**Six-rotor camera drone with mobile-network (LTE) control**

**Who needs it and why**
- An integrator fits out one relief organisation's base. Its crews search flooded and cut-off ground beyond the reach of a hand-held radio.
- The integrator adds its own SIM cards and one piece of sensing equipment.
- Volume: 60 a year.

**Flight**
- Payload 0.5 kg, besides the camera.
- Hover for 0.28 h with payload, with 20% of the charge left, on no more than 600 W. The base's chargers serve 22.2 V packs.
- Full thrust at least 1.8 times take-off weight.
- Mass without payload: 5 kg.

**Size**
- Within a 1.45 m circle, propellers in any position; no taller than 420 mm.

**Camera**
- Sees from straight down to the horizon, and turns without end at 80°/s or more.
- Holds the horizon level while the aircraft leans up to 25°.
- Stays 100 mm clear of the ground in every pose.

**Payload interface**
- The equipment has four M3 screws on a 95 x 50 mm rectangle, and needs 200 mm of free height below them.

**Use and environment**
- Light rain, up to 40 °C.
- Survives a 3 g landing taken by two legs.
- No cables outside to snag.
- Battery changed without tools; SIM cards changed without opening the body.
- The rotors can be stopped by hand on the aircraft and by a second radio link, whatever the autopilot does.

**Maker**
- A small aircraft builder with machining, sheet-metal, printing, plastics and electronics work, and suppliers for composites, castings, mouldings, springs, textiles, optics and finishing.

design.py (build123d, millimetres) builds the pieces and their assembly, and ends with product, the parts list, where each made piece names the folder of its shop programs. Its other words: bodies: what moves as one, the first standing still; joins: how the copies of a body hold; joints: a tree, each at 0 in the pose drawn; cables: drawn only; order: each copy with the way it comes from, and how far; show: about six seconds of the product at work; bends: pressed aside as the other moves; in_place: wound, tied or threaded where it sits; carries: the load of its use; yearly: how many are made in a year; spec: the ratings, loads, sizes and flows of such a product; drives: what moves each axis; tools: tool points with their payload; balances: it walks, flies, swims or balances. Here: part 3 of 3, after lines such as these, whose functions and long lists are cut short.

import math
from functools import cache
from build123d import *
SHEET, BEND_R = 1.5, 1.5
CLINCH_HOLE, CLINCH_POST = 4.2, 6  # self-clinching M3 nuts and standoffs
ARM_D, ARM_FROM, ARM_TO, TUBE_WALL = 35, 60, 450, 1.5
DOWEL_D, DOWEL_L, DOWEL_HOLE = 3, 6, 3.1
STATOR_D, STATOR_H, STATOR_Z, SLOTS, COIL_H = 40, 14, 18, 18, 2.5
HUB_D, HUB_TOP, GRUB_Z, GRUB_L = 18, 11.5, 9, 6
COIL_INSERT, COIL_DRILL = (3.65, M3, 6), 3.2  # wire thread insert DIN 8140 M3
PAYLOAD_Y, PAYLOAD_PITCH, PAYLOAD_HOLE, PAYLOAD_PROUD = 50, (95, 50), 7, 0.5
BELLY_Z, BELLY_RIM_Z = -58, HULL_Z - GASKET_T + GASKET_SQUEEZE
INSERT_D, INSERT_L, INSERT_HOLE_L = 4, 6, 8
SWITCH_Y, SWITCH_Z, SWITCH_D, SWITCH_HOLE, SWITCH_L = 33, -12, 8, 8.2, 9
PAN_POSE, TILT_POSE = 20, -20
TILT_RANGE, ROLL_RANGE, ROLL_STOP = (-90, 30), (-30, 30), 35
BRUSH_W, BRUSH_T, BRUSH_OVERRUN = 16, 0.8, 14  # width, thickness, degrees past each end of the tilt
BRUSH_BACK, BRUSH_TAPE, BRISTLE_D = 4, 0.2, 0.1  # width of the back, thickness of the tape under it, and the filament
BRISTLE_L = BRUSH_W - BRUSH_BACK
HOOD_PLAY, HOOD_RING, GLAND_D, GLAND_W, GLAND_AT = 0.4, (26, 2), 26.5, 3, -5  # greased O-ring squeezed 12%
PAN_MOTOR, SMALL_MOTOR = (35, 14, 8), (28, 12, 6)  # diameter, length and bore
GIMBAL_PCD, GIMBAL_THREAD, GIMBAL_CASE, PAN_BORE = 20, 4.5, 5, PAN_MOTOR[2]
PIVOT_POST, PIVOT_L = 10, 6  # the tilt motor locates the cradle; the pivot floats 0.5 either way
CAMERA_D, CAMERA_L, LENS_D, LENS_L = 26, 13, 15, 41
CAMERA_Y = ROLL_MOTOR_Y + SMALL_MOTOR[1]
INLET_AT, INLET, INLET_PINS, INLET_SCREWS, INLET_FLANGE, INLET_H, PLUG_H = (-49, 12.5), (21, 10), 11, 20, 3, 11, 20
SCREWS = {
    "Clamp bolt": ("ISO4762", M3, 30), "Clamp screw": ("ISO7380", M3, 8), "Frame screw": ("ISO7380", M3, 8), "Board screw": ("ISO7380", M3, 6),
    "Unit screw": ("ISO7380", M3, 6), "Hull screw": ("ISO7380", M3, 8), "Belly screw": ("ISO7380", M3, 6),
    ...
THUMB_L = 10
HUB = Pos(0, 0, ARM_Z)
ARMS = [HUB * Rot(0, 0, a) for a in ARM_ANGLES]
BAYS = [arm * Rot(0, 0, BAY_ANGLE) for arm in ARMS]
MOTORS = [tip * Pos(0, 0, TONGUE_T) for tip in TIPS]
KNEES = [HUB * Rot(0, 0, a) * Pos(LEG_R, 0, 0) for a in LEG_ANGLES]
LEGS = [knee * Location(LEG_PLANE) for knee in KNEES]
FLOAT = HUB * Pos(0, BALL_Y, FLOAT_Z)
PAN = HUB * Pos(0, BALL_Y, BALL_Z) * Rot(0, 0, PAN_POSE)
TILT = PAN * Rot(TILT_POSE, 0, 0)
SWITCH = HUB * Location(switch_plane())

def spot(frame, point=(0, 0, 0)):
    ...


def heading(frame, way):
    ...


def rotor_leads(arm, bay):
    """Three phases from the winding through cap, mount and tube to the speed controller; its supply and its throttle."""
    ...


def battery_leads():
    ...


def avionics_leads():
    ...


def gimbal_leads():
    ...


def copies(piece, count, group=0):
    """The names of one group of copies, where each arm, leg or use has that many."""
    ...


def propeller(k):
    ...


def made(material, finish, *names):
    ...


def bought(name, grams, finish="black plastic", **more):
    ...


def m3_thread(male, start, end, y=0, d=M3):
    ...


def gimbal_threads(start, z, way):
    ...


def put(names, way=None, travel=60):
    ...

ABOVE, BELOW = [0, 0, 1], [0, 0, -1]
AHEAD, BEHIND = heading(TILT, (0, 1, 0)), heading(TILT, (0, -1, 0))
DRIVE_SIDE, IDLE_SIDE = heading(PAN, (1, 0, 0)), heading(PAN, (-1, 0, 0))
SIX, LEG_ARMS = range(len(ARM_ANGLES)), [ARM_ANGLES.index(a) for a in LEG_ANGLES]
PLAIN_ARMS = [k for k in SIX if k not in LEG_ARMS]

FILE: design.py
def rotor_copies(k):
    single = ("Bell", "Flux ring", "Magnet ring", "Rotor shaft", "Grub screw", "Bell spacer", "Shaft shim", "Shaft clip", "Propeller washer")
    return [f"{name}-{k + 1}" for name in single] + [propeller(k)] + copies("Propeller screw", 2, k) + copies("Rotor bearing inner", 2, k)


def arm_joins(k):
    n = k + 1
    halves = f"Lower clamp-{n}", f"Upper clamp-{n}"
    return [
        *[[half, f"Arm tube-{n}", "clamp"] for half in halves],
        *[[dowel, half, "glue"] for dowel, half in zip(copies("Arm dowel", 2, k), halves)], [f"Arm grommet-{n}", f"Arm tube-{n}", "press"],
        [f"Motor mount-{n}", f"Arm tube-{n}", "glue"], [f"Stator-{n}", f"Motor base-{n}", "glue"],
        [f"Rotor shaft-{n}", f"Bell-{n}", "press"], [f"Flux ring-{n}", f"Bell-{n}", "glue"], [f"Magnet ring-{n}", f"Flux ring-{n}", "glue"],
        *[[outer, f"Motor base-{n}", "press"] for outer in copies("Rotor bearing outer", 2, k)],
        [f"Wire sleeve-{n}", f"Motor base-{n}", "glue"], [f"Wire plug-{n}", f"Arm tube-{n}", "press"], [f"Speed controller-{n}", "Lower plate-1", "glue"],
    ]


def bolt_steps(j, bolts, seats):
    """Bolts across a leg's junction, each between two washers and with a lock nut."""
    washers, nuts, near, far = copies("Junction washer", 6, j), copies("Junction nut", 3, j), heading(KNEES[j], (0, -1, 0)), heading(KNEES[j], (0, 1, 0))
    return [put(washers[:3][seats], near), put(bolts, near), put(washers[3:][seats], far), put(nuts[seats], far)]


def arm_steps(k):
    """Builds one bell, its motor, and the arm that carries it."""
    n, out, side = k + 1, heading(ARMS[k], (1, 0, 0)), heading(ARMS[k], (0, 1, 0))
    lower, upper = map(list, zip(copies("Rotor bearing outer", 2, k), copies("Rotor bearing inner", 2, k)))
    inward = [-v for v in out]
    if k in LEG_ARMS:
        j = LEG_ARMS.index(k)
        pinning = [put(f"Leg junction-{j + 1}", out, 110), *bolt_steps(j, copies("Junction bolt", 2, j), slice(2))]
    else:
        pinning = [put(copies("Mount pin", 2, PLAIN_ARMS.index(k)), side)]
    return [
        {"group": f"bell {n}", "steps": [put(f"Bell-{n}"), put(f"Rotor shaft-{n}", BELOW), put(f"Flux ring-{n}", BELOW), put(f"Magnet ring-{n}", BELOW),
                                         put(f"Grub screw-{n}", out), put(f"Bell spacer-{n}", BELOW)]},
        {"group": f"motor {n}", "steps": [put(f"Motor base-{n}"), put(lower, BELOW), put(upper, ABOVE), put(f"Stator-{n}", ABOVE), put(f"@bell {n}", ABOVE),
                                          put(f"Shaft shim-{n}", BELOW), put(f"Shaft clip-{n}", inward, 30)]},
        {"group": f"arm {n}", "steps": [put(f"Arm tube-{n}"), put(f"Arm grommet-{n}", inward, 150), put(f"Motor mount-{n}", out),
                                        *pinning, put(f"@motor {n}", ABOVE), put(copies("Motor screw", 4, k), BELOW),
                                        put(f"Wire sleeve-{n}", BELOW), put(f"Cap-{n}", BELOW), put(copies("Cap screw", 2, k), BELOW),
                                        put(f"Wire plug-{n}", inward)]},
    ]


def leg_steps(j):
    down = heading(LEGS[j], (0, 0, 1))
    return [put(f"Leg-{j + 1}", down), *bolt_steps(j, f"Leg bolt-{j + 1}", slice(2, 3)), put(f"Foot-{j + 1}", down)]


def flying(turns, **camera):
    return {"move": {**{f"rotor {k + 1}": 360 * turns * (-1) ** k for k in SIX}, **camera}, "seconds": 1.5, "steady": True}


BLACK, DARK, WHITE = "#24262b anodised aluminium", "#232a38 plastic", "#f0eef2 plastic"
MOTOR_KIT = "frameless brushless outrunner motor 4014, 18 slots, 24 poles, 320 rpm/V, 22.2 V 400 W"
PAN_UNIT = "brushless gimbal motor 3506, 12 V, hollow shaft, with bearings and 14-bit encoder"
SMALL_UNIT = "brushless gimbal motor 2204, 12 V, hollow shaft, with bearings and 14-bit encoder"
SLIP_UNIT, ROTOR_BEARING = "capsule slip ring 15.5 mm, 18 ways, 1 A", "ball bearing 694ZZ 4x11x4"
BRUSHES = ("Left brush", "Right brush")

product = {
    "name": "LTE camera hexacopter",
    "yearly": 60,
    "pieces": {
        **made("aluminium 6061-T6", BLACK, "Lower plate", "Upper plate", "Controller plate", "Gimbal plate", "Floating plate", "Propeller washer",
               "Lower clamp", "Upper clamp", "Standoff", "Canopy post", "Motor mount", "Motor base", "Bell", "Neck", "Yoke", "Cradle", "Roll lug"),
        **made("aluminium 6061-T6", "#e6e4ea anodised aluminium", "Payload post"),
        **made("aluminium 7075-T6", "#2b3444 anodised aluminium", "Leg"),
        **made("aluminium 5052-H32", "aluminium", "Battery tray", "GNSS bracket"),
        **made("brass C260", "brass", "Counterweight"),
        **made("mild steel S235", "black paint", "Flux ring"),
        **made("stainless steel 420", "stainless steel", "Rotor shaft"),
        **made("brass C360", "brass", "Bell spacer"),
        **made("ASA", DARK, "Canopy", "Hull"),
        **made("ASA", WHITE, "Belly", "Belly post"),
        **made("PC", "#1c1d22 plastic", "Lens hood"),
        **made("PA12", WHITE, "Cap"),
        **made("PA12", "#dedce2 plastic", "Oval cover"),
        **made("PA12", "#25272e plastic", "Leg junction", "Ball front", "Ball rear", "Fan duct"),
        **made("rubber EPDM", "black rubber", "Foot", "Arm grommet"),
        **made("foam", "black foam", "Battery pad", "Shell gasket", "Wire plug"),
        **made("FR4", "green plastic", "Power board"),
        **{name: {"bought": f"{standard} M{d:g}x{length}"} for name, (standard, d, length) in SCREWS.items()},
        **{name: {"bought": f"STANDOFF M3x{CLINCH_POST}"} for name in ("Hanger post", "Board post", "Tray post", "Gimbal post")},
        **{name: {"bought": "BEARING 684"} for name in ("Tilt bearing outer", "Tilt bearing inner")},
        "Deck nut": {"bought": "CLINCH M3"},
        "Pivot post": {"bought": f"STANDOFF M3x{PIVOT_POST}"},
        "Arm dowel": {"bought": f"ISO2338 {DOWEL_D}x{DOWEL_L}"},
        "Mount pin": {"bought": f"ISO2338 {DOWEL_D}x{ARM_D}"},
        "Junction washer": {"bought": "ISO7089 M3", "finish": "blackened steel"},
        "Hood ring": {"bought": f"ORING {HOOD_RING[0]}x{HOOD_RING[1]}"},
        "Junction nut": {"bought": "ISO10511 M3", "finish": "blackened steel"},
        "Switch nut": {"bought": "ISO4035 M8x0.75"},
        "Grub screw": {"bought": f"ISO4026 M3x{GRUB_L}"},
        "Shaft clip": {"bought": "DIN6799 3.2"},
        "Insert": {"bought": f"INSERT M3x{INSERT_L}"},
        "Shell screw": {"bought": "TAPPING 2.2x9.5"},
        "Fan screw": {"bought": "TAPPING 2.9x16"},
        "Canopy screw": bought(f"knurled thumb screw DIN 464 M3x{THUMB_L}", 3.7, "blackened steel", threads=[m3_thread(True, 0, -THUMB_L)]),
        "Thread insert": bought("wire thread insert DIN 8140 M3x6", 0.1, "stainless steel",
                                threads=[m3_thread(False, 0, COIL_INSERT[2]), m3_thread(True, 0, COIL_INSERT[2], d=COIL_INSERT[0])]),
        "Fan": bought("fan 40x40x10, 12 V 1 W", 14),
        "Thermal pad": bought("self-adhesive soft silicone thermal pad 20x24x5, 3 W/mK", 6, "grey rubber", material="silicone"),
        **{name: bought(f"nylon strip brush {BRUSH_W} x 100, bristles {BRISTLE_D} x {BRISTLE_L} on a self-adhesive back", 0.6, "black plastic",
                        material="PA6", flexible=True) for name in BRUSHES},
        "Shaft shim": bought("shim washer 4x6x0.5", 0.06, "stainless steel"),
        "Pivot screw": bought("shoulder screw 4x6, M3", 1.3, "stainless steel", threads=[m3_thread(True, -PIVOT_L, -PIVOT_L - 5)]),
        "Rotor bearing outer": bought(ROTOR_BEARING, 1.3, "steel"),
        "Rotor bearing inner": bought(ROTOR_BEARING, 0.4, "steel"),
        "Stator": bought(MOTOR_KIT, 76, "copper"),
        "Magnet ring": bought(MOTOR_KIT, 16, "nickel"),
        "Arm tube": bought("carbon tube 35x32x390, glass cloth inside and out, drilled and sealed to drawing", 100, "#2a2c2e plastic"),
        "Propeller CCW": bought("carbon propeller 18x6.1 inch, anticlockwise", 32, "#2a2c2e plastic"),
        "Propeller CW": bought("carbon propeller 18x6.1 inch, clockwise", 32, "#2a2c2e plastic"),
        "Speed controller": bought("brushless speed controller 6S 40 A with current limit and heat spreader", 22),
        "Battery": bought("lithium polymer battery 6S 22.2 V 10 Ah 25C with protection board and thermistor", 1330, "#37465e plastic"),
        "Battery strap": bought("hook-and-loop strap 20 x 300", 5, "black fabric", material="fabric"),
        "Battery socket": bought("anti-spark panel socket, 2 poles, 120 A", 12, "yellow plastic",
                                 threads=[m3_thread(False, -SHEET, -SHEET - INLET_FLANGE, side * INLET_SCREWS / 2) for side in (-1, 1)]),
        "Battery plug": bought("anti-spark plug, 2 poles, 120 A", 10, "yellow plastic"),
        "Flight controller": bought("flight controller 5 V 2.5 W with two IMUs and barometer", 30, "grey plastic"),
        "GNSS receiver": bought("GNSS receiver with compass 5 V 0.5 W", 22),
        "Radio receiver": bought("2.4 GHz radio receiver with relay output 5 V 0.5 W", 8),
        "Computer": bought("single-board computer 5 V 5 W", 48, "green plastic"),
        "Modem": bought("LTE modem, dual SIM, USB 5 V 3 W", 18, "green plastic"),
        "Gimbal controller": bought("three-axis gimbal controller 12 V 1.5 A", 10, "green plastic"),
        "Radar altimeter": bought("60 GHz radar altimeter 5 V 1 W", 18),
        "Antenna": bought("self-adhesive LTE film antenna 70 x 14", 1),
        "Arming switch": bought("sealed latching push switch M8, 30 V", 4, threads=[{"male": True, "d": SWITCH_D, "pitch": 0.75, "from": [0, 0, 0], "to": [0, 0, -SWITCH_L]}]),
        "Switch seal": bought("EPDM sealing washer 8x12x1.5", 0.1, "black rubber", material="rubber"),
        "Shell washer": bought("EPDM washer 3x7x1.5", 0.05, "black rubber", material="rubber"),
        "Wire sleeve": bought("silicone insulating sleeve, bore 8, 11 long", 0.15, "black rubber", material="silicone"),
        "Neck sleeve": bought("silicone insulating sleeve, bore 5.4, 67 long", 0.35, "black rubber", material="silicone"),
        "Damper": bought("silicone damping ball 12 x 10", 1, "blue rubber", material="silicone"),
        "Pan stator": bought(PAN_UNIT, 26, BLACK, threads=gimbal_threads(45, 0, 1)),
        "Pan rotor": bought(PAN_UNIT, 18, BLACK, threads=gimbal_threads(0, PAN_MOTOR[1], -1)),
        "Gimbal stator": bought(SMALL_UNIT, 14, BLACK, threads=gimbal_threads(45, 0, 1)),
        "Gimbal rotor": bought(SMALL_UNIT, 10, BLACK, threads=gimbal_threads(0, SMALL_MOTOR[1], -1)),
        "Slip ring": bought(SLIP_UNIT, 5),
        "Slip ring rotor": bought(SLIP_UNIT, 2),
        "Camera": bought("1080p camera module with lens and IMU, 12 V 2 W", 26),
        "Lens window": bought("coated glass window 28 x 2", 3, "clear", material="glass"),
    },
    "bodies": {
        "frame": ["Lower plate-1"],
        **{f"rotor {k + 1}": rotor_copies(k) for k in SIX},
        "yoke": ["Pan rotor-1", "Slip ring rotor-1", "Neck-1", "Neck sleeve-1", "Yoke-1", "Gimbal stator-1", "Tilt bearing outer-1",
                 *copies("Neck screw", 2), *copies("Yoke screw", 2), *copies("Tilt screw", 2)],
        "ball": ["Cradle-1", "Gimbal rotor-1", "Gimbal stator-2", "Pivot post-1", "Pivot screw-1", "Tilt bearing inner-1", "Ball front-1", "Ball rear-1",
                 "Lens hood-1", "Hood ring-1", "Lens window-1", *copies("Cradle screw", 4), *copies("Bulkhead screw", 2),
                 "Counterweight-1", "Left brush-1", "Right brush-1", *copies("Weight screw", 4), *copies("Shell screw", 2)],
        "camera": ["Gimbal rotor-2", "Camera-1", "Camera screw-1", "Roll lug-1", "Lug screw-1"],
    },
    # Bearings' inner rings are close sliding fits: a rotor's lie between shim, spacer and bell, and the tilt's floats.
    # Each bell is balanced to G2.5 with putty once its ring and magnets are bonded
    # Outer rings are 0.01 tight against a shoulder and also take retaining compound
    # Clinch parts are pressed in and hold by their knurl and undercut; inserts, listed as "press", are knurled and set hot
    # The battery plug holds by its sprung contacts, and grommets, wire plugs and the hood's ring by their squeeze; all pull off by hand
    # "glue" is thermal tape under the speed controllers, and adhesive tape under receivers, flight controller, antennas, duct, brushes, pads and gasket
    # "tie" is a hook-and-loop strap drawn tight; "snap" is a damper's head pulled through its hole
    # Threads in metal take medium thread locker, but none at the ASA shells, which it would crack
    # There, hull and belly screws carry a dry nylon patch, and rubber washers keep the canopy's screws and the switch's nut tight
    "joins": [
        *[join for k in SIX for join in arm_joins(k)],
        *[[foot, leg, "glue"] for foot, leg in zip(copies("Foot", 4), copies("Leg", 4))],
        *[[pin, f"Motor mount-{k + 1}", "glue"] for j, k in enumerate(PLAIN_ARMS) for pin in copies("Mount pin", 2, j)],
        *[[name, "Lower plate-1", "press"] for name in copies("Hanger post", 16) + copies("Board post", 4)],
        *[[name, "Upper plate-1", "press"] for name in copies("Deck nut", 2)],
        *[[name, "Battery tray-1", "press"] for name in copies("Tray post", 8)],
        *[[name, "Gimbal plate-1", "press"] for name in copies("Gimbal post", 4)],
        *[[name, "Belly-1", "glue"] for name in copies("Belly post", 6) + copies("Antenna", 2)],
        *[[insert, post, "press"] for insert, post in zip(copies("Insert", 6), copies("Belly post", 6))],
        *[[damper, plate, "snap"] for damper in copies("Damper", 4) for plate in ("Upper plate-1", "Controller plate-1")],
        *[[damper, plate, "snap"] for damper in copies("Damper", 4, 1) for plate in ("Gimbal plate-1", "Floating plate-1")],
        *[[strap, held, "tie"] for strap in copies("Battery strap", 2) for held in ("Battery-1", "Battery tray-1")],
        ["Battery pad-1", "Battery tray-1", "glue"], ["Battery plug-1", "Battery socket-1", "press"], ["Shell gasket-1", "Hull-1", "glue"],
        ["Flight controller-1", "Controller plate-1", "glue"], ["GNSS receiver-1", "GNSS bracket-1", "glue"], ["Radio receiver-1", "Upper plate-1", "glue"],
        ["Slip ring rotor-1", "Pan rotor-1", "glue"], ["Neck sleeve-1", "Neck-1", "glue"], ["Pivot post-1", "Cradle-1", "press"],
        ["Tilt bearing outer-1", "Yoke-1", "press"], *[[name, "Lower plate-1", "glue"] for name in ("Fan duct-1", *copies("Thermal pad", 2))],
        *[[f"{brush}-1", half, "glue"] for brush in BRUSHES for half in ("Ball front-1", "Ball rear-1")], ["Oval cover-1", "Belly-1", "snap"],
        ["Hood ring-1", "Lens hood-1", "press"], ["Hood ring-1", "Ball front-1", "press"], ["Lens window-1", "Lens hood-1", "glue"],
    ],
    "joints": [
        *[{"name": f"rotor {k + 1}", "type": "hinge", "on": "frame", "moves": f"rotor {k + 1}", "at": spot(MOTORS[k], (0, 0, STATOR_Z)), "axis": ABOVE} for k in SIX],
        {"name": "pan", "type": "hinge", "on": "frame", "moves": "yoke", "at": spot(FLOAT, (0, 0, -GIMBAL_CASE)), "axis": ABOVE},
        {"name": "tilt", "type": "hinge", "on": "yoke", "moves": "ball", "at": spot(PAN), "axis": DRIVE_SIDE, "range": [a - TILT_POSE for a in TILT_RANGE]},
        {"name": "camera roll", "type": "hinge", "on": "ball", "moves": "camera", "at": spot(TILT, (0, CAMERA_Y, 0)), "axis": AHEAD, "range": list(ROLL_RANGE)},
    ],
    "bends": [[f"{brush}-1", "Neck-1"] for brush in BRUSHES],
    # All drives are direct. A rotor motor runs 7000 rpm unloaded and gives 0.03 N m an ampere: 0.33 at 11 A, and 0.43 at 14.5 A, its controller's limit.
    "drives": [
        *[{"joint": f"rotor {k + 1}", "by": [f"Stator-{k + 1}", f"Magnet ring-{k + 1}"], "rated": 0.33, "peak": 0.43, "speed": 42000} for k in SIX],
        {"joint": "pan", "by": ["Pan stator-1", "Pan rotor-1"], "rated": 0.06, "peak": 0.1, "speed": 90},
        {"joint": "tilt", "by": ["Gimbal stator-1", "Gimbal rotor-1"], "rated": 0.03, "peak": 0.04, "speed": 90},
        {"joint": "camera roll", "by": ["Gimbal stator-2", "Gimbal rotor-2"], "rated": 0.03, "peak": 0.04, "speed": 90},
    ],

    "tools": [{"on": "Camera-1", "at": spot(TILT, (0, CAMERA_Y + CAMERA_L + LENS_L, 0)), "payload_kg": 0},
              {"on": "Payload post-1", "at": spot(HUB, (0, PAYLOAD_Y, BELLY_Z - PAYLOAD_PROUD)), "payload_kg": 0.5}],
    "balances": True,
    # Rails and what they feed; a lead thinner than the power wires is a multicore that holds its own return.
    #   22.2 V, 26 A in hover, 88 A at full thrust: protected battery > anti-spark plug (the isolator) > 10 AWG pair > power board, with current and voltage sensing.
    #     Without the controllers' limit, the windings could draw about 175 A from a full pack, more than the plug bears, so each is set to 14.5 A before its first run.
    #   22.2 V, 14.5 A peak, six times: power switches Q1 to Q4 and Q5 to Q8, in series > XT30 sockets J1 to J6 > 16 AWG pair > 40 A speed controller > three 18 AWG phases through the arm > stator.
    #   5 V, 2 A, regulator U1: loom J20 > flight controller > satellite receiver, backup radio and radar altimeter.
    #   5 V, 5 A, regulator U2: J21 > computer > USB > LTE modem > two antennas; 1.6 A steady, 2.5 A in bursts.
    #   12 V, 2 A, regulator U3: J22 > gimbal controller > pan motor and encoder; > slip ring > tilt and roll motors with encoders, and camera. J23 > fan.
    #   Video: camera > slip ring > computer. Throttles: flight controller > loom J20 > sockets J11 to J16 > speed controllers.
    #   Stop: the arming switch (J24) turns Q1 to Q4 off and the backup radio's relay (J25) Q5 to Q8, each through its own gate driver, whatever the flight controller does.
    #   Each kind of two-pin lead has a JST series of its own: PH for the throttles, XH for the fan, latching XA for the stops, VH for the computer.
    # Left undrawn are cable ties, small plugs, the phases' bullet connectors in each mount, and the spare length that lets the belly down
    "cables": [*[cable for arm, bay in zip(ARMS, BAYS) for cable in rotor_leads(arm, bay)], *battery_leads(), *avionics_leads(), *gimbal_leads()],
    "order": [
        put("Lower plate-1"), put(copies("Board post", 4), BELOW), put(copies("Hanger post", 16), ABOVE),
        put(copies("Payload post", 4), BELOW), put(copies("Post screw", 4), ABOVE),
        put(["Power board-1", "Battery socket-1"], ABOVE), put(copies("Board screw", 4), ABOVE), put(copies("Speed controller", 6), ABOVE),
        put(copies("Standoff", 4), ABOVE), put(copies("Frame screw", 4), BELOW),
        {"group": "fan", "steps": [put("Fan duct-1"), put("Fan-1", [0, -1, 0]), put(copies("Fan screw", 2), [0, -1, 0])]}, put("@fan", ABOVE),
        put(copies("Lower clamp", 6), ABOVE), put(copies("Clamp screw", 24), BELOW), put(copies("Arm dowel", 12)[0::2], ABOVE),
        *[step for k in SIX for step in (*arm_steps(k), put(f"@arm {k + 1}", ABOVE, 100))],
        put(copies("Upper clamp", 6), ABOVE), put(copies("Arm dowel", 12)[1::2], ABOVE),
        {"group": "tray", "steps": [put("Battery tray-1"), put(copies("Tray post", 8), ABOVE)]},
        {"group": "deck", "steps": [put("Upper plate-1"), put(copies("Deck nut", 2), BELOW), put("@tray", ABOVE), put(copies("Tray screw", 8), BELOW),
                                    put(copies("Canopy post", 4), ABOVE), put(copies("Frame screw", 4, 2), BELOW), put(copies("Thread insert", 4), ABOVE),
                                    put(copies("Damper", 4), ABOVE), put("Controller plate-1", ABOVE)]},
        put("@deck", ABOVE), put(copies("Clamp bolt", 24) + copies("Frame screw", 4, 1), ABOVE, 120),
        put(["GNSS bracket-1", "Flight controller-1", "Radio receiver-1"], ABOVE, 80),
        put(copies("Deck screw", 4) + ["GNSS receiver-1"], ABOVE, 80), put(copies("Thermal pad", 2), BELOW),
        put(["Computer-1", "Modem-1", "Gimbal controller-1", "Radar altimeter-1"], BELOW), put(copies("Unit screw", 10), BELOW),
        {"group": "gimbal carrier", "steps": [put("Gimbal plate-1"), put(copies("Gimbal post", 4), BELOW)]},
        {"group": "pan unit", "steps": [put("Floating plate-1"), put(["Pan stator-1", "Pan rotor-1"], BELOW), put(["Slip ring-1", "Slip ring rotor-1"], ABOVE),
                                        put(copies("Pan screw", 4), ABOVE), put(copies("Damper", 4, 1), ABOVE), put("@gimbal carrier", ABOVE)]},
        put("@pan unit", BELOW), put(copies("Gimbal screw", 4), ABOVE, 120),
        {"group": "hull", "steps": [put("Hull-1"), put("Shell gasket-1", BELOW), put("Switch seal-1", heading(SWITCH, ABOVE)),
                                    put("Arming switch-1", heading(SWITCH, ABOVE)), {"put": ["Switch nut-1"], "path": [heading(SWITCH, (0, 0, -20)), [0, 0, 40]]}]},
        put("@hull", BELOW), put(copies("Shell washer", 6), BELOW), put(copies("Hull screw", 6), BELOW),
        {"group": "belly", "steps": [put("Belly-1"), put(copies("Belly post", 6) + copies("Antenna", 2), ABOVE), put(copies("Insert", 6), ABOVE)]},
        put("@belly", BELOW), put(copies("Belly screw", 6), ABOVE, 120), put("Oval cover-1", BELOW),
        {"group": "yoke", "steps": [put("Yoke-1"), put(["Tilt bearing outer-1", "Tilt bearing inner-1"], IDLE_SIDE), put("Neck-1", ABOVE),
                                    put(copies("Yoke screw", 2) + ["Neck sleeve-1"], ABOVE, 110)]},
        put("@yoke", BELOW), put(copies("Neck screw", 2), BELOW, 130),
        {"group": "cradle", "steps": [put("Cradle-1"), {"put": ["Pivot post-1"], "path": [heading(TILT, (14, 0, 0)), heading(TILT, (0, 0, 30))]},
                                      put(["Gimbal stator-1", "Gimbal rotor-1"], DRIVE_SIDE), put(copies("Cradle screw", 4), IDLE_SIDE),
                                      {"put": ["Gimbal stator-2", "Gimbal rotor-2"], "path": [heading(TILT, (-1, 2, 0)), heading(TILT, (0, 0, 40))]},
                                      put("Counterweight-1", BEHIND), put(copies("Weight screw", 4), BEHIND), put("Camera-1", heading(TILT, BELOW)),
                                      put("Roll lug-1", heading(TILT, ABOVE)), put(["Camera screw-1", "Lug screw-1"], AHEAD, 70)]},
        put("@cradle", BELOW), put("Pivot screw-1", IDLE_SIDE), put(copies("Tilt screw", 2), DRIVE_SIDE),
        put("Ball front-1", AHEAD), put(copies("Bulkhead screw", 2), AHEAD),
        {"put": ["Ball rear-1"], "path": [heading(TILT, (0, -4.5, 0)), heading(PAN, (0, -70, 0))]}, put(copies("Shell screw", 2), AHEAD),
        put("Left brush-1", IDLE_SIDE), put("Right brush-1", DRIVE_SIDE),
        {"group": "hood", "steps": [put("Lens hood-1"), put("Lens window-1", AHEAD), put("Hood ring-1", BEHIND)]}, put("@hood", AHEAD),
        *[step for j in range(len(LEGS)) for step in leg_steps(j)],
        put([propeller(k) for k in SIX], ABOVE), put(copies("Propeller washer", 6), ABOVE), put(copies("Propeller screw", 12), ABOVE),
        put("Battery pad-1", ABOVE), put("Battery-1", ABOVE), {"put": copies("Battery strap", 2), "in_place": "tied"}, put("Battery plug-1", ABOVE, 70),
        {"group": "canopy", "steps": [put("Canopy-1"), put(copies("Shell washer", 10)[6:], ABOVE), put(copies("Canopy screw", 4), ABOVE),
                                      put(copies("Shell washer", 14)[10:], BELOW, 100)]},
        put("@canopy", ABOVE, 100),
    ],
    "show": [flying(3, pan=160, tilt=15), flying(7, pan=160, tilt=-70, **{"camera roll": 25}),
             flying(11, pan=290, tilt=45, **{"camera roll": -25}), flying(15, pan=360, tilt=0, **{"camera roll": 0})],
    "carries": [{"on": copies("Payload post", 4), "newtons": 11}],  # half a kilogram of extra equipment at full thrust
    "spec": {"grams": 5000, "volts": 22.2, "watts": 600, "run_hours": 0.28, "loads": [{"on": "Motor base-1", "newtons": 19.5, "way": ABOVE}]},
}
